Electron microscope laboratories lose beam time to carbon dirt on samples and side-entry holders.
We want to sell them a benchtop plasma cleaner that also keeps their holders under vacuum.

1. Strip hydrocarbons from samples and holder tips with oxygen, without ion bombardment and without metal electrodes in the discharge.
2. Take two sample trays from the front, each with at least 65 x 85 mm free. Chamber volume at least 1.5 litres, contents visible.
3. Bake samples at up to 150 °C in the same chamber, with the temperature measured.
4. Clean two holders at once and store four more below 80 mbar. Any stored holder comes out without disturbing the others.
5. Holders: 15 mm barrel, 240 mm from tip to grip, grip 52 x 95 mm. Their O-ring seals in a 12 mm bore, 110 mm from the tip; a 3 mm guide pin sits 235 mm from it. Supply two, for 3.05 mm grids.
6. Reach 100 Pa within a minute, and stay below it at 20 sccm of gas.
7. 220 V, 50/60 Hz, 600 W at most. No cooling water or compressed air.
8. Connect two process gases and nitrogen, each at 1 to 2 bar in 1/4 inch tube. Exhaust to KF16.
9. At most 560 mm deep, 430 mm high and 900 mm wide with holders in. The right side of the bench is free.
10. At most 65 kg. Nobody's hands go under it when it is carried.
11. An open door or service panel cuts the power to plasma and heating. One gloved operator runs it from a display.
12. Heater and air filter are changed without lifting the housing off.
13. We build 60 a year. This is a premium product: clean vacuum matters more than the last saving.
14. The maker is a sheet-metal and machining shop. There is no budget for moulds or castings, and only small parts fit its tumbler.

# The design

**Keeping the ions away from the samples**

The first need settles the kind of source. Electrodes in the chamber would be simple, but they put metal in the discharge and the samples in the ions' path. I make the plasma upstream instead. A copper coil of 4.5 turns surrounds a quartz tube, 34 mm outside with a 2 mm wall, and is fed at 13.56 MHz. The tube stands on the chamber's lid. Below it an earthed aluminium baffle with 37 holes of 2.5 mm passes neutral oxygen and gives ions a surface to recombine on. An aluminium shield encloses the coil and is screwed to the source's head as the RF return.

A lit and an unlit coil are very different loads, so two variable capacitors turned by steppers tune the match. It sits behind the source, joined by a short coaxial jumper.

**A chamber that vacuum closes**

A 120 mm cube with R12 corners holds 1.71 litres. I considered welding it from plate, but every sealing face and port would still need milling afterwards. At 60 a year I mill the body from one block of 6061, open at top and bottom, and close it with a milled lid and floor on O-rings. The aluminium inside stays bare and is washed.

The door's ring follows a line of 116 x 94 mm, so vacuum pulls with 116 x 94 x 0.101 = 1.1 kN. That force must not reach the hinge pins. The hinge bushes have slotted bores that let the door float 0.4 mm, and it beds metal to metal on the chamber. A quarter turn of the knob turns a pawl along a ramp to give the ring its first squeeze.

The pane is 8 mm borosilicate. Over a span of about 112 x 90 mm its stress is 0.39 x 0.101 x 90² / 8² = 5 MPa, below the 7 MPa I allow. It bears on a soft ring and a PTFE frame, clear of metal.

**Heat without mains in low pressure**

A bare lamp in the chamber would put 220 V terminals in gas at tens of pascals, where they flash over easily. I put a 150 W lamp in a closed quartz well, so that it burns in air. It hangs over the middle of the top tray, and a sprung thermocouple touches that tray from below. Two PEEK runners keep the rack's heat from the floor. A thermal cut-out on the lid guards the chamber walls.

**Where the holders go**

Four 52 mm grips at a pitch of 54 mm need 3 x 54 + 52 = 214 mm in a row. A stored holder stands 267 mm out of the housing. Pointing forwards, with 450 mm of housing and 27 mm of rear fittings, it would make the machine 744 mm deep against 560 allowed. The right side is free, so all six ports face right. The storage bank lies high at the rear, where sight glasses in the roof show the holder tips.

All six sleeves have the same inside from the mouth inward: a 15.25 mm guide, a slot for the pin and a 12 mm seal bore. Any port therefore takes a holder or a blanking rod. The sleeves are turned stainless steel, welded into flanges. Face, ring groove and seal bore are cut after welding, so distortion does not reach the seal.

Each station has one valve to a pumping gallery and one to a nitrogen gallery. The galleries are drilled through one aluminium block, which saves eight sets of pipework. Nitrogen must not shoot a rod out. The relief valve opens at 0.3 bar, which puts 0.03 x 113 mm² = 3.4 N on a 12 mm seal. I estimate ring friction at 5 N, still to be tested.

**Pumping**

A dry scroll pump of 50 l/min (0.83 l/s) stands inside on the left. From air to 100 Pa takes 1.71 / 0.83 x ln(1013) = 14 s at full speed, which leaves room for losses in the line. At 20 sccm the gas load is 34 Pa l/s, or 41 Pa above the pump's 10 Pa limit.

The pumping valve has an 8 mm orifice on a 9 mm seat. Air pressure on the seat is 6.4 N and the spring 10 N, so the 20 N coil lifts it. The storage branch leaves on the pump's side of this seat, and stations can be pumped with the chamber shut off.

Four rubber mounts of 76 N/mm under the 10 kg pump give 28 Hz, well below the 50 turns a second I assume for it. Its maker must confirm that speed, since a four-pole motor's 25 would be near resonance. Bellows in foreline and exhaust let it move.

**A housing that must pass six sleeves**

The longest sleeve stands 172 mm out of the side. A one-piece hood could come off only after the leak-tested sleeves were unbolted. I make the right side a panel of its own, and the rest of the cover then lifts away past them.

Cover and panels are 1.5 mm steel, cut by laser, folded and powder coated. The deck is 3 mm steel. Large panels don't fit the tumbler, so edges that a hand meets are drawn with a 0.3 mm break and brushed. Small corner caps are milled and welded in, since no press tool pays at this volume. A hatch in the left wall gives access to the lamp, held by two thumb screws, and to the vent filter.

For carrying, four steel eyes draw out from under the deck until they stand 29 mm beyond the sides. At 55 kg each takes 135 N, 33 mm beyond its support. The section there is 31.6 x 4 mm net, so the stress is 135 x 33 / 84 = 53 MPa. One eye with the whole weight reaches 211 MPa, still below the steel's 235.

**Power and interlocks**

Generator 170 W, pump 120 W, lamp 150 W and the 24 V side 60 W make 500 W. A contactor feeds generator and lamp only while door latch, hatch, vacuum and rear panel contacts are all closed. Fans move an estimated 115 m³/h, which 500 W would warm by 13 °C; this is to be tested.

I buy pump, generator, capacitors, motors, valves, flow controllers, gauges, lamp, touchscreen and the KF elbows, bellows and clamps.

**Order of building**

The deck gets its feet, mounts and lifting eyes. The chamber is completed and leak tested on the bench, then screwed down. Next come gas block, generator, the stand with the mains parts, controller and match. Storage bank, pump, lines and sleeves follow, and the whole vacuum system is tested before any panel hides it. Side panel, cover, hatch and rear panel go on, and the knob and rods last.

**Check against the brief**

1. Cleaning without ions: no electrode touches the discharge; the baffle's effect and the cleaning of samples and holder tips are to be tested.
2. Trays and chamber: met. Each tray has 74 x 100 mm between the rack's ribs; volume is 1.71 litres; the door has a window.
3. Bake at 150 °C: to be tested. Only the top level is measured, and a tray must be in it. Lower levels lie in its shade. Baking both trays at once therefore stays open: the lower one needs its own heat and sensor, or the buyer must agree to one at a time. A holder's grid has no sensor and gets about 1.1 times the tray's radiation by estimate.
4. Two cleaning ports and four separately valved storage ports: met. Holding below 80 mbar is to be tested; 0 to 100 mbar transmitters call for more pumping.
5. Holder fit: met in all six ports. The two holders supplied have 3.1 mm seats for the 3.05 mm grids. In a short sleeve the tip sits 29 mm deeper. Only four blanking rods are supplied, so with both holders away two stations stay open and must be valved off.
6. Pressure: 14 s and 51 Pa at the pump by calculation; losses in the line are to be tested.
7. Supply: met, 500 W, air cooled.
8. Gas and exhaust connections: met in size, by three 1/4 inch fittings and a KF16 flange. The makers of flow controllers and gas valves must still confirm 2 bar.
9. Size: met. Depth is 507 mm from knob to gas fittings, height 385 mm, width 800 mm with holders.
10. Mass: rated at 50 kg, though my sum of the modules is 55; both are within 65, to be weighed. Carrying without hands underneath: provided by the four eyes, though the strap at the right rear must be led between two storage sleeves. A 25 mm sling hanging straight would overlap one by 4 mm, so that eye must move 8 mm forward, and the line filter with it, whose nut under the deck is in the way.
11. Interlocks: provided in the circuit, to be proved on each machine. The touchscreen is to be tried with gloves.
12. Heater and filter: reached through the hatch's opening of 284 x 192 mm, with 86 mm for a straight arm between its front edge and the pump; the change is to be tried with gloves. The quartz tube and the pump's yearly seals still need the cover off, which I accept.
13. Volume and price: suited to 60 a year, not costed.
14. Shop: met as to tooling, since no made part needs a mould or a casting. The quartz parts, the glass panes and the controller board have to come from specialists.

design.py (build123d, millimetres) builds the pieces and their assembly, and ends with product, the parts list, where each made piece names the folder of its shop programs. Its other words: bodies: what moves as one, the first standing still; joins: how the copies of a body hold; joints: a tree, each at 0 in the pose drawn; after: joints that move first; holds_by: the pair that keeps a setting, or hand, or load; flexible: thin and springy; stops: copies that meet at the end of a range; order: each copy with the way it comes from, and how far; show: about six seconds of the product at work; comes_out: pulls right out; bends: pressed aside as the other moves; yearly: how many are made in a year; spec: the ratings, loads, sizes and flows of such a product; drives: what moves each axis; tools: tool points with their payload; harnesses: wires and cables with their ends, holds and runs, cut to length. Part 1 of 7:

FILE: design.py
"""Benchtop downstream plasma cleaner with two holder ports and four vacuum storage stations."""

import functools
import math

from build123d import *


RIGHT, LEFT, BACK, FRONT, UP, DOWN = (1, 0, 0), (-1, 0, 0), (0, 1, 0), (0, -1, 0), (0, 0, 1), (0, 0, -1)
RISES, HANGS = (Align.CENTER, Align.CENTER, Align.MIN), (Align.CENTER, Align.CENTER, Align.MAX)
CUT = Mode.SUBTRACT
SIDES = (-1, 1)

# ---- Standards
G18, G14, N_THREAD = 9.728, 13.157, 15.88  # ISO 228 G1/8 and G1/4; 5/8-24 of an N jack
PITCH = {2: 0.4, 2.5: 0.45, 3: 0.5, 4: 0.7, 5: 0.8, 6: 1, 8: 1.25, 10: 1.5, 20: 1, 30: 1.5, G18: 0.907, G14: 1.337, N_THREAD: 1.058}
CORE = {2: 1.6, 3: 2.5, 4: 3.3, 5: 4.2, 6: 5, 10: 8.5, 20: 19, 30: 28.5, G18: 8.8, G14: 11.8}
CLEAR = {2: 2.2, 3: 3.4, 4: 4.5, 5: 5.5, 6: 6.6, 8: 9}
HEAD_ROOM = {4: 8, 5: 10}  # counterbores for ISO 4762 heads
JACK_HOLE = 16.1  # for an N jack
MOTOR_PILOT, MOTOR_HOLE = 23, 3.2  # for a NEMA 11 motor, with play to line it up on its coupling
CLINCH = {3: (4.2, 6.3, 1.5), 4: (5.4, 7.9, 2), 6: (8.7, 11, 4)}  # hole, body, height
KF_OD, KF_RIM, KF_RECESS, KF_RECESS_DEPTH, KF_TUBE, KF_BORE = 30, 3, 17.2, 2.5, 20, 16  # ISO 2861 KF16
KF_TAPER, KF_GAP, KF_LEG = math.tan(math.radians(15)), 3.9, 40
GROOVE = {1.5: (2, 1.15), 2: (2.7, 1.55), 2.5: (3.3, 1.95), 3: (3.9, 2.3), 3.5: (4.6, 2.65)}  # cord: width, squeezed height
CUSHION_T = 0.8  # glass floats on its O-ring, under a PTFE frame, further from the metal than its thickness varies
SHEET = 1.5
EDGE_BREAK = 0.3  # on the cut edges of panels that a hand meets
PIN_D, PIN_SEAT = 4, 3.98  # an m6 dowel pin, and the reamed hole that it is pressed into
PORT_DEPTH = 10  # full thread of a G1/8 port
WAVE_T, WAVE_ROOM = 0.5, 0.8  # a DIN 137 wave washer, and the gap in which it presses
DRILL_POINT = math.tan(math.radians(20))  # slope of a 140 degree point

# ---- Cover
WIDTH, DEPTH, HEIGHT, SKIRT_Z = 530, 450, 385, 12
KNEE_Z, RIDGE_Y = 282, 170
CORNER_R, EDGE_R, ROOF_LIP = 15, 5, 12
SLOPE = math.atan2(HEIGHT - KNEE_Z, RIDGE_Y)
SLOPE_L = math.hypot(HEIGHT - KNEE_Z, RIDGE_Y)
SLOPE_UP, SLOPE_OUT = Vector(0, math.cos(SLOPE), math.sin(SLOPE)), Vector(0, -math.sin(SLOPE), math.cos(SLOPE))
SLOPE_PLANE = Plane((0, RIDGE_Y / 2, (KNEE_Z + HEIGHT) / 2), RIGHT, SLOPE_OUT)
RETURN_X = 230  # inner edge of the rear returns of wall and side panel
VENT_X, VENT_Z, VENT_SLOT, VENT_PITCH, VENT_COLUMNS, VENT_ROWS = -183, 80, (9, 2), (13, 6.5), 7, 13
DOOR_GAP = 1.5
SEAM_Y, SEAM_GAP, SEAM_STRIP = 30, 0.4, (220, 12, 2)  # the right side is a panel of its own, so that the cover lifts off past the sleeves
ROOF_OPENING, SIDE_SLOT = (84, 216, 4), (214, 55, 10)
ROOF_GASKET_W, ROOF_GASKET_T, ROOF_GASKET_ROOM = 6, 4, 2.7  # closed-cell foam between window plate and roof
ROOF_SCREW, ROOF_TAB_W, ROOF_TAB_Z = (239, 366), 18, 358  # a tab of the roof is screwed to the rear panel, and holds that corner down on the gasket
PORT_Y, PORT_Z, PORT_OFFSET = 85, 165, 22.5  # the two cleaning ports lie on the plate's diagonal
HOLDER_PORT, PLUG_PORT = (PORT_Y - PORT_OFFSET, PORT_Z + PORT_OFFSET), (PORT_Y + PORT_OFFSET, PORT_Z - PORT_OFFSET)
PORT_PLATE, PORT_PLATE_T, PORT_PLATE_HOLE, PORT_ACCESS = (105, 105, 2), 1, 30, 50
PORT_PLATE_SCREWS = [(y, z) for y in (-45, 0, 45) for z in (-45, 0, 45)]  # the first also holds the cover, by the ear of its seam strip
HATCH_Y, HATCH_Z, HATCH, HATCH_OPENING = 165, 166, (300, 222, 8), (284, 192, 10)  # in the left wall, for the lamp, the vent filter and the screen's plug
HATCH_SCREWS, HATCH_VENTS = [(y, s * 104) for y in (-135, 0, 135) for s in SIDES], (-50, 7, 15)  # the slots lie by the pump's fan: place, columns, rows
HATCH_EAR_W, HATCH_STRIKER_HOLE = 18, 10  # a striker on the hatch's ear reaches its switch through a hole too small for a finger
LUG_W, LUG_LEG, LUG_HOLE, LUG_FLARE = 24, 22, 15.5, 2
WALL_X = WIDTH / 2 - SHEET
LUGS = [((-WALL_X, 100), RIGHT), *[((x, SHEET), BACK) for x in (-40, 185)], *[((WALL_X, y), LEFT) for y in (100, 335)]]
LUG_SCREWS = [(x + way[0] * LUG_HOLE, y + way[1] * LUG_HOLE) for (x, y), way in LUGS]
COVER_STUDS, SIDE_SCREWS = LUG_SCREWS[1:3], LUG_SCREWS[3:]  # the cover's front lugs slide under two heads; the side panel's are screwed from above
COVER_STUD = ((7, 1.8), (4, 2), (3, 4.5))  # DIN 923 M3 x 2: head, shoulder and thread
LEFT_DECK_SCREWS = [(y, 17.5) for y in (45, 120, 380)]  # through the cover's skirt
COVER_EARTH, SIDE_EARTH, HATCH_EARTH = (-WALL_X, 420, 90), (WALL_X, 178, 100), (-WIDTH / 2, 80, 90)
COVER_LOCK, COVER_LOCK_HOLE = (-239, DEPTH, 275), 8  # a pin on the rear panel keeps the cover on until that panel is off
COVER_SHIFT, COVER_RISE, COVER_CLEAR = 12, 30, 30  # the cover, its rear eased off the gasket, is drawn forward off its studs, raised a little, and drawn on past the latch spindle before it lifts

# ---- Fascia and screen, on the slope
FASCIA, FASCIA_T, FASCIA_R, FASCIA_BEVEL = (514, 184), 2, 8, 1.5
SCREEN_X, SCREEN_VIEW, BEVEL_W, BEVEL_LAND = -111, (224, 126), 11, 0.6
BEZEL = (SCREEN_VIEW[0] + 2 * BEVEL_W + 1, SCREEN_VIEW[1] + 2 * BEVEL_W + 1, 2.5)
BEZEL_DEEP, BEZEL_BACK, BEZEL_RIM, GASKET_T, GASKET_ROOM = 2.5, 7, 3, 3, 2
SCREEN_Z = -BEZEL_DEEP - GASKET_ROOM
SCREEN, SCREEN_R, SCREEN_T, SCREEN_GLASS_T = (236, 144), 2, 16, 3
STUD_REACH, STUD_V, STUD_HOLE = 139, 55, 6
SCREEN_CLAMP_L, SCREEN_CLAMP_HEEL, SCREEN_CLAMP_WEB, SCREEN_CLAMP_LAP = 130, 7, 11, 12
FASCIA_STUDS = [(x, s * STUD_V) for x in (SCREEN_X - STUD_REACH, SCREEN_X + STUD_REACH, STUD_REACH - SCREEN_X) for s in SIDES]

# ---- Deck and rear panel
DECK_Z, DECK_T, DECK_SKIRT, DECK_GAP, DECK_NOTCH = 28, 3, 15, 2, 35
LIFT_RAIL, LIFT_RAIL_Z, LIFT_SCREWS = (80, 20, 3), SKIRT_Z - 0.5, (-10, 30)  # under each rail an eye draws out below the cover's skirt, so that no hand goes under the machine
LIFT_X, LIFT_YS, LIFT_RAIL_H = 217, (145, 318), DECK_Z - DECK_T - LIFT_RAIL_Z
EYE, EYE_T, EYE_TIP, EYE_TRAVEL = (120, 40, 8), 4, 42, 35
EYE_SLOT, EYE_BAR = (10, 26, 4), 8  # takes the hook of a carrying strap or a 25 mm sling
EYE_GUIDES, EYE_PLAY, EYE_SCREW = (-30, 10), 0.4, ((13, 3.1), (8, 6), (6, 9))  # DIN 923 M6 x 6: head, shoulder and thread
EYE_SCREW_SUNK = EYE_SCREW[1][1] - EYE_T - WAVE_ROOM
SEAM_Z, SEAM_EAR = (DECK_Z + KNEE_Z) / 2, (16, 14, 2)
FOOT_X, FOOT_H = 225, 25
FEET = [(s * FOOT_X, y) for s in SIDES for y in (42, 400)]
EARTH_STUDS = [(245, 370), (208, 365), (-245, 380), (-150, 428), (232, 180), (246, 128), (-175, 92)]  # for inlet, rail terminals, cover, rear panel, chamber, side panel and hatch
REAR_EARTH = (-215, DEPTH, 58)
GUARD_X, GUARD_Y, GUARD_TONGUE, GUARD_SCREWS = RETURN_X - 1, 429, (35, 16), (-29, -6)  # closes the notch that the cover's rear return slides in
REAR_W, REAR_TOP, REAR_LIP = 498, HEIGHT - ROOF_LIP - 0.5, 14
REAR_SIDE_SCREWS = [(s * 239, z) for s in SIDES for z in (50, 200, 350)]
REAR_DECK_SCREWS, REAR_DECK_HOLE = [(x, 17.5) for x in (-180, -70, 70, 180)], 4
REAR_SLOT, REAR_PITCH = (19, 4), (22, 6.5)
REAR_FAN_X, REAR_FAN_Z, REAR_FAN_SIZE, REAR_FAN_BORE, REAR_FAN_HUB = -58, 306, 120, 116, 45
REAR_FAN_SCREWS, FAN_GUARD_WIRE, FAN_GUARD_PITCH = [(a * 52.5, b * 52.5) for a in SIDES for b in SIDES], 1.5, 5.5
REAR_VENTS = [(-155, 140, 5, 13), (96, 100, 3, 11)]  # x, z, columns, rows: behind pump and generator
INLET_X, INLET_Z, INLET_CUT, INLET_SCREW = 192, 170, (27.5, 47.5), 20  # IEC 60320 C14 with switch and fuse
FAN_SIZE, FAN_T, FAN_FLANGE, FAN_BORE, FAN_HUB, FAN_R = 92, 25, 4, 88.2, 37, 4
FAN_SCREWS = [(a * 41.25, b * 41.25) for a in SIDES for b in SIDES]
FAN_BRACKET_Y, FAN_BRACKET_W, FAN_BRACKET_FOOT, FAN_BRACKET_NOTCH = 36, 100, 22, (20, 7)
FAN_BRACKET_SCREWS = [(-15, 13), (35, 13)]
INTAKE_COLLAR, INTAKE_COLLAR_T, INTAKE_COLLAR_Y = (112, 104, 6), 15, 0.5  # the cover presses it back by 1

# ---- Chamber, from the middle of its floor
CHAMBER = Vector(133, 90, 107)
ROOM, ROOM_R = 120, 12
BODY_W, BODY_D, PLATE_T, SILL = 152, 144, 12, 8  # the body reaches SILL below the floor
DOOR_Z = 154
MOUTH, MOUTH_R, MOUTH_Z = (106, 84), 5, DOOR_Z - CHAMBER.Z
RAMP_ANGLE, RAMP_LAND, RAMP_CUT = 35, 3, (16, 18)  # the sill slopes down inward, so that the rack rides out over it; the cut's height and length
MOUTH_RING, MOUTH_CORD, MOUTH_RING_IN = (113, 91, 8.5), 3.5, 0.5  # groove's centre line and cord of the window's ring, which lies on the inner flank
DOOR_RING, DOOR_CORD, DOVETAIL, DOVETAIL_ENTRY = (116, 94, 10), 3.5, (3, 2.7, 60), 6.2  # centre line; groove's mouth, depth and flank
PLATE_RING = (129, 129, 16.5)
PLATE_SCREWS, PLATE_SCREW_SUNK = [(a * 68, b * 64) for a in SIDES for b in SIDES], 5
WALL_PORT = 14
PUMP_PORT_Y, PUMP_PORT_Z, PUMP_PORT_D = 42, 11, 12
GAUGE_X, GAUGE_Z, GAUGE_STUB_L = -37, 93, 32
VACUUM_SWITCH_PORT, RELIEF_PORT = (BODY_W / 2, 42, 96), (BODY_W / 2, 42, 64)  # G1/8
CUTOUT_X, CUTOUT_Y, CUTOUT_SCREW = -30, -42, 12
CHAMBER_EARTH, CHAMBER_STUD_OUT = (BODY_W / 2, 50, 10), 9
BRACKET_T, BRACKET_L, BRACKET_TOP, BRACKET_FOOT = 2, 120, 26, 18
BRACKET_H = CHAMBER.Z - SILL - PLATE_T - DECK_Z
BRACKET_TOP_SCREWS, BRACKET_FOOT_SCREWS = [(-16, s * 45) for s in SIDES], [(11, s * 25) for s in SIDES]
BRACKET_X = 68

# ---- Lamp
WELL_D, WELL_WALL, WELL_L, WELL_FLANGE, WELL_FLANGE_T = 18, 1.5, 130, 31, 3
GLAND, GLAND_T, GLAND_BORE, GLAND_SCREW, LAMP_SCREW = (56, 36, 6), 10, 14, 22, 14
THUMB_SCREW = ((12, 2.5), (6, 5), (3, 8))  # DIN 464 M3 x 8: head, collar and thread; the lamp is changed with one hand and no tool
WELL_GAP = 0.2  # the flange is ground on both faces and its rim
WELL_PORT, WELL_SEAT = WELL_D + 2 * WELL_WALL, (WELL_FLANGE + 0.3, WELL_GAP + WELL_FLANGE_T + CUSHION_T)
REFLECTOR_L, REFLECTOR_T, REFLECTOR_SCREW = 100, 0.8, 35
REFLECTOR_BACK, REFLECTOR_W, REFLECTOR_H = 16, 32, 14

# ---- Rack, from the middle of its base
RACK_Y, RACK_W, RACK_D, RACK_H = -8, 100, 100, 65
LAMP_Y, LAMP_Z = RACK_Y, 103  # the lamp hangs over the middle of the trays
RACK_BASE_T, RACK_SUNK, RACK_BASE_R = 4, 1, 4
RACK_BASE_Z = RACK_BASE_T - RACK_SUNK
RUNNER, RUNNER_T, RUNNER_X, RUNNER_SCREW = (10, 98, 2), 3, 38, 30  # the rack slides on two PEEK strips, which keep its heat from the floor
RUNNER_SCREWS = [(a * RUNNER_X, RACK_Y + b * RUNNER_SCREW) for a in SIDES for b in SIDES]
RACK_SEAT_OUT, RACK_SEAT_DEPTH = 8, RACK_SUNK + RUNNER_T  # the seat runs out at the front
RACK_SEAT, RACK_SEAT_Y = (RACK_W + 0.5, RACK_D + RACK_SEAT_OUT + 0.5, RACK_BASE_R + 0.25), RACK_Y - RACK_SEAT_OUT / 2
RACK_SIDE_T, RACK_RIB, RACK_SLOT = 8, (5, 7), (3.5, 1.5)
RACK_FLARE = (4, 1.5)  # a slot's mouth: long, and wider each way
RACK_LEVELS = (24, 42, 60)
RACK_WINDOW, RACK_WINDOW_ZS = (72, 10, 4), (35, 51)  # under and over the middle rail, for the lower holder and the gas
RACK_PORT_Y, RACK_PORT_Z = PLUG_PORT[0] - CHAMBER.Y - RACK_Y, PLUG_PORT[1] - CHAMBER.Z  # the lower port's bore goes on through the right side, clear of a holder's tip
RACK_SCREW_Y, RACK_THREAD = 42, 7
PULL, PULL_POST, PULL_BAR = (64, 7, 6), 7, 2
PULL_Y = -RACK_D / 2 + 5
RACK_SCREWS = [*[(a * (RACK_W - RACK_SIDE_T) / 2, b * RACK_SCREW_Y) for a in SIDES for b in SIDES], *[(s * (PULL[0] - PULL_POST) / 2, PULL_Y) for s in SIDES]]
TRAY_W, TRAY_T, TAB_W, TAB_OUT, LOWER_TAB_H, UPPER_TAB_H = 80.4, 1, 36, 7, 13, 6
TRAY_TAIL_W, TRAY_TAIL_END = 8, ROOM / 2 - RACK_Y  # a tray stops on the chamber's rear wall, so that no push can tip the rack
TRAY_HOLE, TRAY_HOLE_PITCH, TRAY_HOLES = 2, 8, (9, 11)
TRAY_SLOT, TRAY_SLOT_PITCH, TRAY_SLOTS = (84, 2), 14, 5
TRAY_Z = [RACK_LEVELS[k] - RACK_SLOT[1] / 2 for k in (0, 2)]
PROBE_X, PROBE_D, PROBE_RING, PROBE_GRIP = -21, 1, 9, 10
PROBE_ROOT, PROBE_RISE, PROBE_SHOE, PROBE_SKI = 20, 2.5, 20, (8, 3)  # the sheath is a spring: it rises to a shoe right under the lamp, and its tip turns down
PROBE_PRESS = 0.3  # the shoe is drawn 0.3 higher than it sits, and presses on the upper tray with 0.1 N, half the tray's weight
PROBE_Z = TRAY_Z[1] + PROBE_PRESS - PROBE_RISE - PROBE_D / 2  # samples are baked in the top level, where either tray slides onto the shoe

# ---- Door, from the middle of its window on the front face
DOOR = Vector(CHAMBER.X, 0, DOOR_Z)
DOOR_LEFT, DOOR_RIGHT, DOOR_H, DOOR_T, DOOR_EDGE = -82.5, 102.5, 112, 12, 1
WINDOW, WINDOW_R = (110, 87), 5
DOOR_PANE, DOOR_PANE_T, DOOR_PANE_GAP, PANE_PLAY = (120, 97, 11.5), 8, 0.4, 0.3  # the ring is squeezed 16 to 33% by glass of 7.7 to 8.3
DOOR_LIP = DOOR_T - DOOR_PANE_GAP - DOOR_PANE_T - CUSHION_T
SEAL_PLATE_W, SEAL_PLATE_T = 140, 6
SEAL_PLATE_SCREWS = [(a * 65, b * 25) for a in SIDES for b in SIDES] + [(x, s * 52) for x in (-42, 0, 42) for s in SIDES]
FACE_Y = DOOR_T + SEAL_PLATE_T
DOOR_FLOAT = 0.4  # play of hinge and latch: the knob squeezes the door's ring by 0.4, and vacuum draws the door on to the metal
HINGE_X, HINGE_Y, DOOR_SWING = 95, 6.5, 90
BUSH, BUSH_L, BUSH_SEAT, BUSH_PRESS, BUSH_BORE = (10, 7, 3), 5.5, 6, 0.06, 4.1
BUSH_RIM, BUSH_FLANGE_T, BUSH_LEAD = 1, 0.75, 0.3
BUSHES = [((HINGE_X, HINGE_Y + DOOR_FLOAT / 2, s * DOOR_H / 2), s) for s in SIDES]
HINGE_GAP, HINGE_ARM, HINGE_W, HINGE_FRONT, HINGE_NOSE, HINGE_SEAT = BUSH_FLANGE_T + 0.25, 10, 25, 2.2, 12, 7
FITTING_BACK, FITTING_SCREW_Y, HINGE_SCREW_Z, KEEPER_SCREW_Z = 33, 26, 25, 12  # hinge bracket and keeper
HINGE_REACH, ARM_SCREWS = DOOR_H / 2 + HINGE_GAP, [(x, (FACE_Y + FITTING_BACK) / 2) for x in (6.5, 18.5)]
DOOR_STOP_START, DOOR_STOP_END, DOOR_STOP_W, DOOR_STOP_T = 74, HINGE_X + FITTING_BACK - HINGE_Y, 32, 5
DOOR_STOP_SCREWS = [(80, s * 9) for s in SIDES]
NOTCH_X, NOTCH_W = HINGE_X - BODY_W / 2 - (DOOR_T + DOOR_STOP_T - HINGE_Y), DOOR_STOP_W + 4  # the open door's stop lies on its floor
LATCH_X, LATCH_Z = -75, 3
KNOB_D, KNOB_OUT, KNOB_T, KNOB_LOBES, KNOB_STEM, KNOB_SCREW, KNOB_EDGE = 28, 30, 10, 7, 14, 9, 0.8
FLUTE_R, FLUTE_DEPTH, LOBE_R = 4.5, 2, 2
SPINDLE_D, SPINDLE_OUT, SPINDLE_DRIVE, THRUST_T = 6, 15, 7.4, 0.5
SPINDLE_HEAD, SPINDLE_FLAT = (8, 1.5), (2.5, 6)  # diameter and height; from the axis and long
KNOB_SCREW_L, KNOB_DOG, SPINDLE_HOLE = 6, (2, 1.5), 2.05  # ISO 4028 M3: its dog point enters the spindle and takes the door's pull
LATCH_WASHER, WAVE_SEAT = (6.4, 12, 1.6), (12.5, 2.6)  # the brake lies in the door's back, outside the path of that pull
PAWL_L, PAWL_W, PAWL_T, PAWL_HEEL = 18, 9.8, 3, 8  # heel and flank stop on the seal plate's edge, a quarter turn apart
PAWL_HUB, PAWL_RELIEF = 13, 15  # the hub leaves a land of 2.5 for a 1 mm fillet round the spindle's head, and the seal plate's edge is cut back round it
PAWL_Y = DOOR_T - WAVE_SEAT[1] + WAVE_ROOM + LATCH_WASHER[2] + THRUST_T
KEEPER_W, KEEPER_H, KEEPER_FRONT, KEEPER_LIP, SENSOR_X = 27, 36, 5, -8.5, -12.5  # from the chamber's wall
KEEPER_FACE, KEEPER_RISE, KEEPER_THROAT, KEEPER_FLOOR = PAWL_Y - DOOR_FLOAT, 1.5, FACE_Y + 1, -PAWL_L - 1
KEEPER_RAMP = [(KEEPER_FACE, -KEEPER_H / 2), (KEEPER_FACE, PAWL_W / 2), (KEEPER_FACE - KEEPER_RISE, KEEPER_H / 2)]
KEEPER_PIN_IN, KEEPER_PIN_OUT = 6, 4  # a dowel in the chamber's wall sets the keeper's distance from the seal face
SENSOR_Y, SENSOR_L = PAWL_Y + PAWL_T + 0.5, 35

# ---- Ports and rods: from the mouth inward all six sleeves are alike, so that each takes a holder or a blanking rod
FLANGE_D, FLANGE_T, FLANGE_RING = 46, 6, 24
FLANGE_SCREWS = [(19 * math.cos(math.radians(a)), 19 * math.sin(math.radians(a))) for a in (45, 135, 225, 315)]
CHAMBER_SEAT = CHAMBER.X + BODY_W / 2
CHAMBER_MOUTH, STORAGE_MOUTH, COLLAR_BACK = 376, 437, 29  # x of the long sleeves' mouths; a collar sleeve is so much shorter
SEAL_BORE, SEAL_AT, SEAL_END, SEAL_LEAD = 12, 110, 116, (0.5, 1.5)  # from a holder's tip; the ring's lead-in, across and along
SPIGOT_D, SPIGOT_END, WELD_LIP = KF_TUBE - 0.05, 2.5, 2  # the seam lies deeper than the ring's groove; face, groove and seal bore are cut after welding
BARREL_D, HOLDER_L = 15, 240  # from the tip to the grip
HOLDER_SLEEVE_D, PLUG_SLEEVE_D = 24, 21
BARREL_PLAY = 0.25  # a barrel of bright bar in a drilled guide
COLLAR_D, COLLAR_L = 29, 9
GRIP_D, GRIP_L, GRIP_R = 52, 95, (3, 8)
CAP_D, CAP_L, CAP_NECK = 32, 15, (26, 3)
CAP_SPIGOT, HOLDER_TAIL, PLUG_TAIL = (BARREL_D, 10), (10, 24), (6, 15)  # diameter and length
PLUG_START, PLUG_END = SEAL_AT - 14, HOLDER_L - CAP_SPIGOT[1]  # a blanking rod ends just past its seal
NOSE_D, BLADE_T, BLADE_L, GRID_AT, GRID_SEAT, GRID_HOLE = 7, 2.4, 18, 5, (3.1, 0.3), 2.2  # takes a 3.05 mm TEM grid
GRID_CLAMP_W, GRID_CLAMP_T, GRID_SCREW = 5, 0.5, 8  # the screw lies so far behind the grid
GRID_SPACER = (GRID_HOLE, 3, GRID_SEAT[1])  # it fills the seat, so that a grid under it is pinched by the clamp
GUIDE_PIN_AT, GUIDE_PIN_SEAT, GUIDE_SLOT, ROD_PLAY = HOLDER_L - 5, 2.98, (3.5, 7.5), 0.08

# ---- Storage bank, from the middle of its port face
STORAGE = Vector(257, 310, 339)
STATION_PITCH = 54
STATIONS = [(k - 1.5) * STATION_PITCH for k in range(4)]
BANK_W, BANK_L, BANK_BOTTOM = 117, 4 * STATION_PITCH, -33
SIGHT_PLATE, SIGHT_PLATE_T = (108, 230), 3
BANK_TOP = HEIGHT - SHEET - ROOF_GASKET_ROOM - SIGHT_PLATE_T - STORAGE.Z
SIGHT_X, SIGHT, SIGHT_FLOOR = -65, (66, 26, 9), -8
SIGHT_PANE, SIGHT_PANE_T, SIGHT_RING = (79, 39, 15.5), 5, (73, 33, 12.5)
SIGHT_CORD, SIGHT_GAP = 3, 0.3  # squeezed 17 to 30% by glass of 4.8 to 5.2
SIGHT_SEAT = BANK_TOP - CUSHION_T - SIGHT_PANE_T - SIGHT_GAP
SIGHT_SCREWS = [(s * 48.5, y) for s in SIDES for y in (-102, -54, 0, 54, 102)]
VACUUM_X, BACKFILL_X, GALLERY_Z, GALLERY_PORT = -82, -48, -14, 12
GALLERY_STEP, GALLERY_D = 70, 8  # the ports' core holes run in so far, and a smaller drill joins them
GALLERIES = ((VACUUM_X, -1), (BACKFILL_X, 1))  # x and the end at which each is fed
STATION_PASSAGE = 7.5  # from a valve's axis toward the port, past its gallery: backfill gas comes in behind the holder's blade
RESTRICTOR_L, RESTRICTOR_THREAD = 4, 5  # one in each backfill passage fills its station in 15 s, and one under the vent filter the chamber in a minute
TRANSMITTER_PORT = 14  # full thread
BANK_SCREWS = [(x, -24) for x in (-105, -22)]
BANK_LUG = Vector(WALL_X - STORAGE.X, -BANK_L / 2, 0)  # holds the top of the side panel

# ---- Solenoid valves: thread, thread length, cavity depth, seat, seat height, orifice, stroke
SMALL_VALVE = (20, 8, 13, 4, 1, 3, 1)
MAIN_VALVE = (30, 11, 28, 9, 2, 8, 3)  # 1 bar on this narrow seat is 6.4 N; with a spring of 10 N the coil has 16 N to lift
SMALL_COIL_D, MAIN_COIL_D = 25, 36
SIDE_PASSAGE, SIDE_PASSAGE_D, VALVE_LEAD = 6.5, 2.5, 0.3

# ---- Valve block, from the pumping valve's axis on its underside
BLOCK_W, BLOCK_FRONT, BLOCK_REAR, BLOCK_H, BLOCK_PORT_Z = 48, -48, 28, 58, 20
VALVE_BLOCK = CHAMBER + Vector(-(BODY_W + BLOCK_W) / 2, PUMP_PORT_Y, PUMP_PORT_Z - BLOCK_PORT_Z)
BLOCK_SCREWS = [(-22, 14), (22, 33), (-22, 33)]
RISER_PORT, BRANCH_Z, BRANCH_D, FILTER_Y, FILTER_BORE, BLOCK_RING = 24, 43, 6, -32, CORE[4], 15
VENT_JET, VENT_JET_DEPTH = 0.6, 15

# ---- Pump and lines
HOSE_L, EXHAUST_HOSE_L = 100, 120
FORELINE_SKEW = math.radians(7)  # sets the pump back, so that an arm passes in front of it from the hatch to lamp and vent filter
TO_PUMP, ACROSS_LINE = Vector(-math.cos(FORELINE_SKEW), math.sin(FORELINE_SKEW)), Vector(math.sin(FORELINE_SKEW), math.cos(FORELINE_SKEW))
PUMP_INLET_AT = VALVE_BLOCK + TO_PUMP * (2 * (KF_LEG + KF_GAP) + HOSE_L)
MOUNT_D, MOUNT_H = 20, 20  # on four of 76 N/mm the pump bounces at 28 Hz, well under the 50 turns a second taken for it
MOUNT_PLATE, MOUNT_BUSH, MOUNT_STUD, MOUNT_THREAD = (19.4, 2), (9.36, 7), 18, 6
STUB_D, STUB_NECK = 21, 14
PUMP_H, PUMP_INLET, PUMP_OUTLET, PUMP_FOOT_T = 215, -119, -17, 8
PUMP = Vector(PUMP_INLET_AT.X, PUMP_INLET_AT.Y - PUMP_INLET, DECK_Z + MOUNT_H)
PUMP_FEET = [(a * 65, b * 82.5) for a in SIDES for b in SIDES]
PUMP_TOP = PUMP.Z + PUMP_H
LINE_Z = PUMP_TOP + KF_GAP + KF_LEG
RISER_L = PUMP_TOP - VALVE_BLOCK.Z - BLOCK_H
EXHAUST_Y = PUMP.Y + PUMP_OUTLET + KF_LEG + KF_GAP
BULKHEAD_IN, BULKHEAD_OUT = DEPTH - EXHAUST_Y - EXHAUST_HOSE_L - KF_GAP, 20
BULKHEAD_D, BULKHEAD_T, BULKHEAD_SCREWS = 52, 5, [(a * 15, b * 15) for a in SIDES for b in SIDES]

# ---- Gas block, from the middle of its lower front edge
GAS = Vector(10, 315, DECK_Z)
GAS_W, GAS_L, GAS_H = 94, 137, 34  # its rear face shows in a notch of the rear panel, which comes off with the gas lines on
GAS_LANES, PURGE_LANE, LANE_Z, LANE_D = (-30, 4), 34, 18, 4
MIX_Y, MIX_Z, MIX_D, PURGE_Y = 22, LANE_Z - SIDE_PASSAGE, 6, 115
MFC_Y, MFC_PORTS, MFC_SCREW, MFC_EAR, MFC_BORE, MFC_SEAT = 72, 79.8, 10.9, 25.4, 4.6, (7.4, 0.6)  # surface-mount down ports, 1.125 inch
GAS_SCREWS = [(-13, 10), (PURGE_LANE, 85)]
PURGE_JET_DEPTH, REGULATOR_FLATS, REGULATOR_L = 13, 19, 38  # an orifice holds the backfill inlet to 5 l/min at 1 bar, and a regulator the line to 0.2 bar
TEE_L, RELIEF_HOLE = 28, 20  # the line's relief valve stands on a tee, and blows off outside the rear panel
TUBE_D, TUBE_WALL, TUBE_R, TUBE_STOP = 6.35, 0.9, 15, 12  # 1/4 inch tube; it ends 12 from a fitting's seat
TUBE_TOP, GAS_DROP_Y = 374, 180  # 22 of straight tube at the bank's elbows
GAS_TUBE_WALL, GAS_TUBE_R = 1.2, 25  # the source's line is of PTFE, and bends out of its fitting for service

# ---- Plasma source, from its axis on the lid
SOURCE_Y = 28
SOURCE = CHAMBER + Vector(0, SOURCE_Y, ROOM + PLATE_T)
QUARTZ_D, QUARTZ_WALL, SOURCE_BORE = 34, 2, 28
QUARTZ_LEAD, QUARTZ_LEAD_ANGLE, QUARTZ_TIP_R, QUARTZ_BLEND_R = 1.8, 15, 0.3, 2  # ISO 3601-2 lead-in at each end; the tip is smaller than the bore of the ring in its groove
SOURCE_CAP_D, SOURCE_CAP_T, SOCKET, SOCKET_RING_AT, SOURCE_RING = 68, 12, 9, 4, 36
POST_D, POST_L, POST_R, POST_THREAD = 8, 56, 27, 9
POSTS = [(POST_R * math.cos(math.radians(a)), POST_R * math.sin(math.radians(a))) for a in (90, 210, 330)]
SOURCE_SCREWS = [(x, -y) for x, y in POSTS]
SOURCE_H, QUARTZ_L = 2 * SOURCE_CAP_T + POST_L, POST_L + 2 * SOCKET - 0.5
BOSS_D, BOSS_H, BOSS_FLAT, HEAD_PORT_Z, GAS_JET = 28, 19, 11, 23, 3
GAS_IN_Z = SOURCE_CAP_T + POST_L + HEAD_PORT_Z
COIL_R, COIL_WIRE, COIL_PITCH, COIL_TURNS, COIL_TAIL = 21.5, 3, 6, 4.5, 39  # 0.64 microhenry in its shield, and 61 ohm through the RF jumper
EARTH_POST, EARTH_POST_TAIL, EARTH_POST_CUP = (10, 10), (4, 8), (COIL_WIRE + 0.3, 6)  # diameter and length
HOT_Z = 61
COLD_Z = HOT_Z - COIL_TURNS * COIL_PITCH
SHIELD_W, SHIELD_FRONT, SHIELD_BACK, SHIELD_FOOT = 76, -38, BODY_D / 2 - SOURCE_Y, 14
SHIELD_SCREWS = [(s * (SHIELD_W / 2 + 7.5), y) for s in SIDES for y in (-24, 16)]
SHIELD_LAP, SHIELD_LAP_Y, SHIELD_LAP_Z = 15, SHIELD_BACK - 8, 50
SOURCE_FAN_SIZE, SOURCE_FAN_T, SOURCE_FAN_BORE, SOURCE_FAN_HUB = 50, 15, 47.2, 25
SOURCE_FAN_AT, SOURCE_FAN_SCREWS = (-SHIELD_W / 2, -4, 40), [(a * 20, b * 20) for a in SIDES for b in SIDES]
AIR_IN, AIR_OUT = (10, 18, 50), (6, 8, 7)  # four curved slots: width, radius and angle; holes: diameter, pitch and rows
BACK_PLATE_SCREWS, BACK_PLATE_STEP = [(s * 15, -5) for s in SIDES], 6
BAFFLE_D, BAFFLE_T, BAFFLE_SCREW, BAFFLE_HOLE, BAFFLE_PITCH = 52, 1, 21, 2.5, 4

# ---- Storage stand and mains parts
STAND_X, STAND_END, STAND_TOP, STAND_FOOT = 136.5, 248, 322, 18
STAND_FOOT_ENDS, STAND_WINDOW, STAND_WINDOW_Z, STAND_NOTCH = (8, 90), (72, 220, 12), 140, (58, 18, 4)
WEB_X = STAND_X + SHEET
STAND_SCREWS = [(x, STORAGE.Y + s * (BANK_L / 2 + 11)) for x in (155, 215) for s in SIDES]
SUPPLY_Y, SUPPLY_Z = 295, 190
SUPPLY_THREAD, SUPPLY_WASHER = 2, (3.2, 7, 0.5)  # a screw may enter the supply no deeper, which the ISO 7089 washer sees to
SUPPLY_SCREWS = [(a * 58.5, b * 38.5) for a in SIDES for b in SIDES]
RELAY_YS, RELAY_SCREW, RAIL_Z = (226.5, 272.5), 23.8, 88
RAIL_Y, RAIL_L, RAIL_SCREW = 356, 120, 54
CONTACTOR_Y, CONTACTOR_W, TERMINAL_W, END_CLAMP_W = 335, 45, 5.2, 6
TERMINAL_YS = [CONTACTOR_Y + CONTACTOR_W / 2 + (k + 0.5) * TERMINAL_W for k in range(8)]
END_CLAMP_YS = [CONTACTOR_Y - (CONTACTOR_W + END_CLAMP_W) / 2, TERMINAL_YS[-1] + (TERMINAL_W + END_CLAMP_W) / 2]
FILTER_AT, FILTER_SCREW, FILTER_TAB = (225, 265), 37, 12
TERMINAL, CONTACTOR = (47.7, 42, 33.4, 31.5), (58, 73, 34.8, 51.1)  # height, depth, height of the nose, depth of the shoulders
TERMINAL_ENTRY, POLE_ENTRY, COIL_ENTRY, RELAY_ENTRY = 25, 36, 16, 16  # from the web
POLE_PITCH, RELAY_PITCH, RELAY_L, SUPPLY_PITCH = 9, 25.4, 60, 9.5
BRIDGE_PIN = (2.4, 1.6, 10)

# ---- Shelf, controller, generator and matching network
SHELF_Z, SHELF_T, SHELF_LEFT, SHELF_FRONT, SHELF_REAR, SHELF_FLANGE = 245, 2, -44, 186, 422, 20
SHELF_RIM, SHELF_WINDOW_R, SWITCH_TONGUE = 30, 15, (40, 38, 4)
CABLE_TONGUE, CABLE_TONGUE_X = (18, 100, 4), -29
CAPACITOR_RELIEF, PADDER_RELIEF, MATCH_SHIFT = (80, 26, 5), (12, 26, 5), 10  # room for screw heads while the match slides onto the RF jumper
SHELF_FOOT_SCREWS = [(SHELF_LEFT - 10, y) for y in (205, 403)]
SHELF_WEB_SCREWS = [(y, SHELF_Z + 10) for y in (225, 395)]
BOARD_AT, BOARD, BOARD_R, BOARD_T, BOARD_HOLE, BOARD_LIFT = (45, 240), (160, 100), 2, 1.6, 3.2, 10
BOARD_SCREWS = [(x, s * 45) for x in (-75, 0, 75) for s in SIDES]
SWITCH, SWITCH_HOLES = (27.8, 15.9, 10.3), [(s * 11.1, -s * 5.15) for s in SIDES]  # V3 microswitch
SWITCH_PIVOT, SWITCH_PLUNGER, SWITCH_LEVER, SWITCH_TILT, SWITCH_SWING = (-11.5, 8.2), (6.3, 10.85), 50, 6.9, 6.8
SWITCH_PRESSED, LEVER_HEIGHT = 5.9, 9.9  # the lever is swung 2 degrees past its switching point; its height at the striker
COMMON_TAB_X, CLOSING_TAB_Y, OPENING_TAB_Y = -9, -1.5, 4.5
STRIKER_X, STRIKER_REACH, STRIKER_ARM = 128, 10.5, 45  # an adjusting screw in the rear panel; its head meets the lever so far from the pivot
SWITCH_AT = Vector(STRIKER_X - STRIKER_ARM - SWITCH_PIVOT[0], DEPTH - STRIKER_REACH - LEVER_HEIGHT, SHELF_Z - SHELF_T - SWITCH[2] / 2)
HATCH_SWITCH_AT = Vector(STRIKER_REACH + LEVER_HEIGHT - WIDTH / 2, HATCH_Y - STRIKER_ARM - SWITCH_PIVOT[0], DECK_Z + SWITCH[2] / 2)  # a like switch on the deck, for the hatch
HATCH_SWITCH_STUDS = [(HATCH_SWITCH_AT.X - y, HATCH_SWITCH_AT.Y + x) for x, y in SWITCH_HOLES]
GENERATOR_AT, GENERATOR = (96, 325), (68, 170, 140)
GENERATOR_SCREWS = [(a * 24, b * 92) for a in SIDES for b in SIDES]
MATCH = Vector(64, 358, SHELF_Z)
MATCH_W, MATCH_D, MATCH_H = 128, 120, 72
MATCH_SCREWS, MATCH_SLOT = [(-48, -47), (-48, 47), (54, 0)], 4  # the slots take up the RF jumper's tolerance
MATCH_LID_SCREWS, MATCH_LID_LIP, MATCH_LID_H, MATCH_LID_Z = (-42, 12), (-57, 27), 15, MATCH_H - 8
CAPACITOR_Y, CAPACITOR_Z, ROTOR_END = 30, 28, -17
STATOR_END = SOURCE.X - COIL_R - MATCH.X
CHEEK_W, CHEEK_T, ROTOR_D, ROTOR_HUB, VANE_T, VANE_RELIEF = 44, 8, 42, 9, 0.5, 1.5  # meshed vanes overlap by 590 mm2
VANES = {"Tune": (16, 1.2), "Load": (38, 0.2)}  # number on the rotor and air gap; the stator has one more
SERIES_PLATE, SERIES_LIFT, BAND_T, BAND_FOOT = (40, 5), 4, 0.5, 7  # a fixed capacitor lies over the tune capacitor, in parallel with it
JACK_Z = SOURCE.Z + HOT_Z - MATCH.Z
N_PLUG_AT, N_PLUG_L = 10, 34  # from a jack's shoulder
JUMPER_L = MATCH.Y - MATCH_D / 2 + SHEET - SOURCE.Y - SHIELD_BACK - 2 * N_PLUG_AT
STRAP_W, STRAP_T, STRAP_Z, EARTH_STRAP_Z = 8, 1, JACK_Z - 3.5, 61
INPUT_STRAP_GAP, OUTPUT_STRAP_GAP = 9, 6  # from the case's outer face
PADDER_X, MOTOR_SCREW = -42, 11.5
COUPLING_D, COUPLING_L, COUPLING_X, COUPLING_SCREWS, COUPLING_SCREW_L = 20, 30, -56, (6, 25), 8
COUPLING_BORES, SHAFT_FLAT = ((5, 12.5), (6, 10.5)), 0.5  # for the motor and the capacitor; each shaft has a flat under its set screw

# ---- The controller's headers
STATION_NETS = [f"{job}{k}" for k in (1, 2, 3, 4) for job in ("EVACUATE", "BACKFILL")]
HEADERS = {  # reference: series, middle on the board, way to its circuit, nets from pin 1. +24V is fused at 3.15 A and +24VS at 2 A
    "J1": ("VH", (50, -37), LEFT, ["+24VIN", "GND"]),
    "J2": ("XH", (50, 16), LEFT, [net for valve in STATION_NETS for net in ("+24V", valve)]),
    "J3": ("XH", (50, -20), LEFT, ["+24V", "PUMP", "+24V", "LAMP", "DOOR", "CONTACTOR"]),
    "J4": ("XH", (-18, -43), BACK, ["+24V", "GAS1", "+24V", "GAS2", "+24V", "VENT", "+24V", "PUMPING"]),
    "J5": ("XH", (-37, -43), BACK, ["GND", "DOOR", "+24V"]),
    "J6": ("XH", (-49, -43), BACK, ["+24VS", "GND"]),
    "J7": ("PH", (-62, -43), BACK, ["+24VS", "GND", "SCREEN_TX", "SCREEN_RX"]),
    "J8": ("PH", (-73, -32), RIGHT, ["RF_TX", "RF_RX", "GND"]),
    "J9": ("PH", (-73, -19), RIGHT, ["+24VS", "GND", "PIRANI", "GND", None]),
    "J10": ("PH", (-73, 0.5), RIGHT, [net for k in (1, 2) for net in ("+24VS", f"SET{k}", "GND", f"FLOW{k}", "GND")]),
    # A and B are the sine and cosine of each motor's absolute encoder
    "J11": ("PH", (-73, 27), RIGHT, ["+3V3", "TUNE_A", "GND", "TUNE_B", "+3V3", "LOAD_A", "GND", "LOAD_B", "GND", "PHASE", "GND", "MAGNITUDE"]),
    "J12": ("XH", (-63, 43), FRONT, ["+24VS", "GND"]),
    "J13": ("XH", (-32, 43), FRONT, ["TUNE_A1", "TUNE_A2", "TUNE_B2", "TUNE_B1", None, "LOAD_A1", "LOAD_A2", "LOAD_B2", "LOAD_B1"]),
    "J14": ("PH", (18, 43), FRONT, [net for k in (1, 2, 3, 4) for net in ("+24VS", f"PRESSURE{k}")]),
    "J15": ("PT", (16, -44.5), BACK, ["TC_N", "TC_P"]),
    "J16": ("PH", (7.75, -44), BACK, ["+24V", "GND"])}

# ---- What holds the wiring
TIE_SLOT, TIE_BRIDGE = (6, 3), 5
TIES = {  # name: sheet, place on its face, way out of that face, way of the bundle, the bundle's height over the face
    **{f"inlet {k}": ("Storage stand", (238, STORAGE.Y + BANK_L / 2, z), FRONT, UP, 3.5) for k, z in enumerate((122, 75), 1)},
    **{f"mains {k}": ("Deck", (188, y, DECK_Z), UP, BACK, 6.5) for k, y in enumerate((342, 296, 250), 1)},
    **{f"lamp {k}": ("Storage stand", (238, STORAGE.Y - BANK_L / 2, z), BACK, UP, 3) for k, z in enumerate((110, 205), 1)},
    **{f"pump {k}": ("Deck", (x, 216, DECK_Z), UP, RIGHT, 3.5) for k, x in enumerate((85, 0), 1)},
    **{f"pump {k}": ("Shelf", (SHELF_LEFT, y, 44), LEFT, BACK, 3.5) for k, y in enumerate((275, 365), 3)},
    "pump 5": ("Shelf", (SHELF_LEFT, 407, 160), LEFT, UP, 3.5),
    "relay 1": ("Storage stand", (148, STORAGE.Y - BANK_L / 2, 240), BACK, UP, 2.5),
    **{f"relay {k}": ("Storage stand", (WEB_X, y, 132), RIGHT, BACK, 2.5) for k, y in enumerate((240, 300), 2)},
    **{f"supply {k}": ("Storage stand", (WEB_X, y, 295), RIGHT, BACK, 2.5) for k, y in enumerate((285, 370), 1)},
    "interlock": ("Storage stand", (148, STORAGE.Y + BANK_L / 2 + SHEET, 215), BACK, UP, 2.5),
    **{f"station {k}": ("Storage stand", (WEB_X, y, 273), RIGHT, BACK, 3) for k, y in enumerate((292, 346), 3)},
    **{f"post {k}": ("Shelf", (SHELF_LEFT + SHELF_T, 198, z), RIGHT, UP, 3.5) for k, z in enumerate((190, 100), 1)},
    **{f"front {k}": ("Deck", (-15, y, DECK_Z), UP, BACK, 3.5) for k, y in enumerate((160, 90), 1)},
    "intake fan": ("Deck", (-85, 45, DECK_Z), UP, RIGHT, 2),
    **{f"hatch {k}": ("Deck", (x, 112, DECK_Z), UP, RIGHT, 2) for k, x in enumerate((-95, -190), 1)},
    **{name: ("Shelf", (SHELF_LEFT, y, 228), LEFT, UP, lift) for name, y, lift in (("serial", 245, 2.5), ("gauge", 265, 2.5), ("flow", 287, 3.5), ("coax", 358, 3))},
    **{f"match {k}": ("Shelf", (-26, y, SHELF_Z), UP, BACK, 3) for k, y in enumerate((308, 358), 1)},
    "display": ("Shelf", (CABLE_TONGUE_X, 145, SHELF_Z), UP, BACK, 2),
    "exhaust fan": ("Shelf", (-26, 410, SHELF_Z), UP, BACK, 2),
    "gauge head": ("Shelf", (18, 272, SHELF_Z - SHELF_T), DOWN, RIGHT, 2.5),
    "transmitter": ("Match lid", MATCH + (14 - MATCH_W / 2, -18, MATCH_H + SHEET), UP, BACK, 2),
    "probe": ("Shelf", (50, 218, SHELF_Z - SHELF_T), DOWN, BACK, 2)}
GROMMET_HOLE, GROMMET_BORE, GROMMET_D, GROMMET_LIP = 16, 12, 20, 2
WEB_GROMMETS, LEG_GROMMET = [(216, 46), (218, 280), (250, 280)], (228, 44)  # y and z: mains, supply and relays, storage valves; pump
SADDLE, SADDLE_FLOOR, SADDLE_LIFT = (15, 9.5, 7), 2, 8.5
SADDLES = [((60, 45), BACK), ((22, -26), RIGHT), ((-58, -26), RIGHT)]  # on the chamber's lid, with the way of the wires
BLOCK_SADDLE = (-BLOCK_W / 2, -39, 12)
VALVE_SOCKET_Z, SOCKET_L = 37, 7
EARTH_LUG_T, EARTH_TAB_X = 0.8, 6.5  # a ring terminal or the tab lies under each earth nut


# ---- Features that many pieces share

def at(point, way=UP, across=None):
    """A place whose z axis points along way and whose x axis points along across."""
    return Location(Plane(point, across or (BACK if abs(tuple(way)[0]) > 0.9 else RIGHT), way))


def block(x0, x1, y0, y1, z0, z1, mode=Mode.ADD):
    with Locations(((x0 + x1) / 2, (y0 + y1) / 2, (z0 + z1) / 2)):
        Box(abs(x1 - x0), abs(y1 - y0), abs(z1 - z0), mode=mode)


def boss(points, way, d, length, mode=Mode.ADD):
    with Locations(*[at(p, way) for p in points]):
        Cylinder(d / 2, length, align=RISES, mode=mode)


def drill(points, way, d, depth):
    boss(points, way, d, depth, CUT)


def pointed_drill(points, way, d, depth):
    drill(points, way, d, depth)
    with Locations(*[at(p, way) * Pos(0, 0, depth) for p in points]):
        Cone(d / 2, 0, DRILL_POINT * d / 2, align=RISES, mode=CUT)


def tap(points, way, d, depth):
    """Blind threads; the core hole runs three pitches deeper."""
    drill(points, way, d, depth)
    drill(points, way, CORE[d], depth + 3 * PITCH[d])


def lead_in(points, way, d, size):
    with Locations(*[at(p, way) for p in points]):
        Cone(d / 2 + size, d / 2, size, align=RISES, mode=CUT)


def ream(points, way, d, depth):
    """Blind seats; the drilled hole runs on under the reamer."""
    drill(points, way, d, depth)
    drill(points, way, round(d - 0.2, 1), depth + 1)

def countersink(points, way, d, depth):
    """Clearance holes for ISO 10642 heads."""
    drill(points, way, CLEAR[d], depth)
    with Locations(*[at(p, way) for p in points]):
        Cone(1.12 * d, d / 2, 0.62 * d, align=RISES, mode=CUT)


def slab(place, size, thickness, mode=Mode.ADD):
    """A rounded rectangle (width, height, radius), raised along the z axis of place."""
    with BuildSketch(Plane(place)) as outline:
        RectangleRounded(*size)
    extrude(outline.sketch, amount=thickness, mode=mode)


def pocket(place, size, depth):
    slab(place, size, depth, CUT)


def grown(size, by):
    return size[0] + 2 * by, size[1] + 2 * by, size[2] + by


def hexagon(place, flats, length, mode=Mode.ADD):
    with BuildSketch(Plane(place)) as outline:
        RegularPolygon(flats / 2, 6, major_radius=False)
    extrude(outline.sketch, amount=length, mode=mode)


def profile(plane, points):
    """A closed outline whose face looks along the plane's normal."""
    turn = sum(a[0] * b[1] - a[1] * b[0] for a, b in zip(points, [*points[1:], points[0]]))
    with BuildSketch(plane) as outline:
        Polygon(*(points if turn > 0 else points[::-1]), align=None)
    return outline.sketch


def turned(points, mode=Mode.ADD):
    """A half section of (radius, z), revolved about z."""
    revolve(profile(Plane.XZ, points), axis=Axis.Z, mode=mode)


def cord_groove(place, line, cord, gap=0.0):
    """A face groove on a rounded rectangle, cut along the z axis of place; gap: how far the mate stands off."""
    width, height = GROOVE[cord]
    with BuildSketch(Plane(place)) as outline:
        RectangleRounded(*grown(line, width / 2))
        RectangleRounded(*grown(line, -width / 2), mode=CUT)
    extrude(outline.sketch, amount=height - gap, mode=CUT)


def dovetail_groove(place, line, mouth, depth, flank):
    """An undercut face groove that keeps its ring."""
    spread = depth / math.tan(math.radians(flank))
    with BuildPart(mode=Mode.PRIVATE) as groove:
        for s, mode in ((1, Mode.ADD), (-1, CUT)):
            for z, half in ((0, mouth / 2), (depth, mouth / 2 + spread)):
                with BuildSketch(Plane(place).offset(z)):
                    RectangleRounded(*grown(line, s * half))
            loft(ruled=True, mode=mode)
    add(groove.part, mode=CUT)
    drill([(place * Pos(0, line[1] / 2 + spread)).position], Plane(place).z_dir, DOVETAIL_ENTRY, depth)  # the cutter goes in on the air side


def ring_groove(place, bore, cord, gap=0.0):
    width, height = GROOVE[cord]
    with BuildSketch(Plane(place)) as outline:
        Circle((bore + cord + width) / 2)
        Circle((bore + cord - width) / 2, mode=CUT)
    extrude(outline.sketch, amount=height - gap, mode=CUT)


def folded(plane, points, t, radius=None):
    """The section of bent sheet: one face runs through points and the metal lies to its left; the inside radius is t unless given."""
    radius = radius or t
    face = [Vector(*p) for p in points]
    ways = [(b - a).normalized() for a, b in zip(face, face[1:])]
    lefts = [Vector(-w.Y, w.X) for w in (ways[0], *ways, ways[-1])]
    back = [p + (a + b) * (t / (1 + a.dot(b))) for p, a, b in zip(face, lefts, lefts[1:])]
    with BuildSketch(plane) as section:
        Polygon(*face, *back[::-1], align=None)
        for k in range(1, len(face) - 1):
            outer, inner = (face[k], back[k]) if ways[k - 1].cross(ways[k]).Z > 0 else (back[k], face[k])
            fillet(section.vertices().sort_by_distance(inner)[0], radius)
            fillet(section.vertices().sort_by_distance(outer)[0], radius + t)
    return section.sketch


def flange(start, end, flat, leg, height, t, radius=None):
    """A square bend and its leg; its outside corner runs from start to end, and the sheet goes on along flat."""
    reach = (radius or t) + t + 0.5
    section = folded(Plane(start, leg, Vector(leg).cross(Vector(flat))), [(0, reach), (0, 0), (height, 0)], t, radius)
    run = Vector(end) - Vector(start)
    extrude(section, amount=run.length, dir=run.normalized())


def vents(place, columns, rows, slot, pitch):
    """A staggered field of slots."""
    with BuildSketch(Plane(place)) as slots:
        with Locations(*[((c - (columns - 1 - r % 2) / 2) * pitch[0], (r - (rows - 1) / 2) * pitch[1]) for r in range(rows) for c in range(columns - r % 2)]):
            SlotOverall(*slot)
    extrude(slots.sketch, amount=SHEET, mode=CUT)


def break_edges(sheet, size, free=lambda edge: True):
    """Breaks the free cut edges on both faces; holes for screws and clinch parts stay square. A size of 0 leaves the sheet as it is cut."""
    if not size:
        return
    faces_at, skin, cut = {}, list(sheet.faces().sort_by(SortBy.AREA)[-2:]), []
    for face in sheet.faces():
        for edge in face.edges():
            faces_at.setdefault(edge, []).append(face)
    for face in skin:
        for edge in face.edges():
            other = next(f for f in faces_at[edge] if f != face)
            if face.normal_at(edge @ 0.5).dot(other.normal_at(edge @ 0.5)) < 0.999:
                cut.append(edge)
            elif other not in skin:
                skin.append(other)
    chamfer([edge for edge in cut if free(edge) and not (edge.is_closed and 2 * edge.radius < CLEAR[8])], size)


def tie_bridges(sheet, origin=(0, 0, 0)):
    """Two slots for each cable tie."""
    for host, place, out, along, _ in TIES.values():
        if host == sheet:
            with BuildSketch(Plane(Vector(place) - origin, along, out)) as slots:
                with GridLocations(0, TIE_BRIDGE + TIE_SLOT[1], 1, 2):
                    SlotOverall(*TIE_SLOT)
            extrude(slots.sketch, amount=-DECK_T, mode=CUT)


def socket(mouth, series, ways):
    """The shroud of a JST XH or PH header."""
    pitch, ends, across = {"XH": (2.5, 5, 5.9), "PH": (2, 4, 4.7)}[series]
    with Locations(mouth):
        Box(pitch * (ways - 1) + ends + 1.6, across + 1.6, SOCKET_L, align=HANGS)
        Box(pitch * (ways - 1) + ends, across, SOCKET_L - 1.5, align=HANGS, mode=CUT)


def kf_end(z, way):
    """The half section of a KF16 flange from bore to tube; its face lies at z and its tube runs toward way."""
    back = KF_RIM + KF_TAPER * (KF_OD - KF_TUBE) / 2
    steps = [(KF_BORE, KF_RECESS_DEPTH), (KF_RECESS, KF_RECESS_DEPTH), (KF_RECESS, 0), (KF_OD, 0), (KF_OD, KF_RIM), (KF_TUBE, back)]
    return [(d / 2, z + way * h) for d, h in steps]


def valve_cavity(points, way, valve, orifice_depth):
    """Tapped cavities with a lead-in and a raised seat, for screw-in solenoid valves."""
    thread, length, depth, seat, seat_h, orifice, _ = valve
    drill(points, way, thread, length + 1.5 * PITCH[thread])
    lead_in(points, way, thread, VALVE_LEAD)
    drill(points, way, CORE[thread], depth)
    boss([Vector(p) + Vector(way) * (depth - seat_h) for p in points], way, seat, seat_h)
    drill(points, way, orifice, orifice_depth)


def flange_seat(point, way, depth):
    """The bore and four threads under a port flange."""
    drill([point], way, WALL_PORT, depth)
    tap([(at(point, way) * Pos(x, y)).position for x, y in FLANGE_SCREWS], way, 4, 7)


# ---- Cover: wall, roof and corner caps are welded, ground flush and powder coated as one

def on_slope(along, under=0.0):
    """(y, z) of a point so far up the slope from the knee and so far under its face."""
    point = Vector(0, 0, KNEE_Z) + SLOPE_UP * along - SLOPE_OUT * under
    return point.Y, point.Z


def knee_notch():
    """Side view of the room that a front corner cap takes."""
    y, z = on_slope(CORNER_R, ROOF_LIP)
    return [(-1, KNEE_Z - ROOF_LIP), (y, KNEE_Z - ROOF_LIP), (y, z), on_slope(CORNER_R, -5), (-1, KNEE_Z + ROOF_LIP)]


def wall_top():
    """Side view of the seam between wall and roof."""
    y, z = on_slope(CORNER_R, ROOF_LIP)
    ridge = on_slope(SLOPE_L - ROOF_LIP * math.tan(SLOPE / 2), ROOF_LIP)
    return [(0, KNEE_Z - ROOF_LIP), (y, KNEE_Z - ROOF_LIP), (y, z), ridge, (DEPTH, HEIGHT - ROOF_LIP)]


def upright(plan, gap=0.0):
    """Sheet that is bent to a plan and reaches from the skirt to so far under the roof."""
    extrude(folded(Plane.XY.offset(SKIRT_Z), plan, SHEET, CORNER_R - SHEET), amount=HEIGHT - ROOF_LIP - SKIRT_Z)
    extrude(profile(Plane.YZ, [*[(y, z - gap) for y, z in wall_top()], (DEPTH, HEIGHT), (0, HEIGHT)]), amount=WIDTH / 2, both=True, mode=CUT)
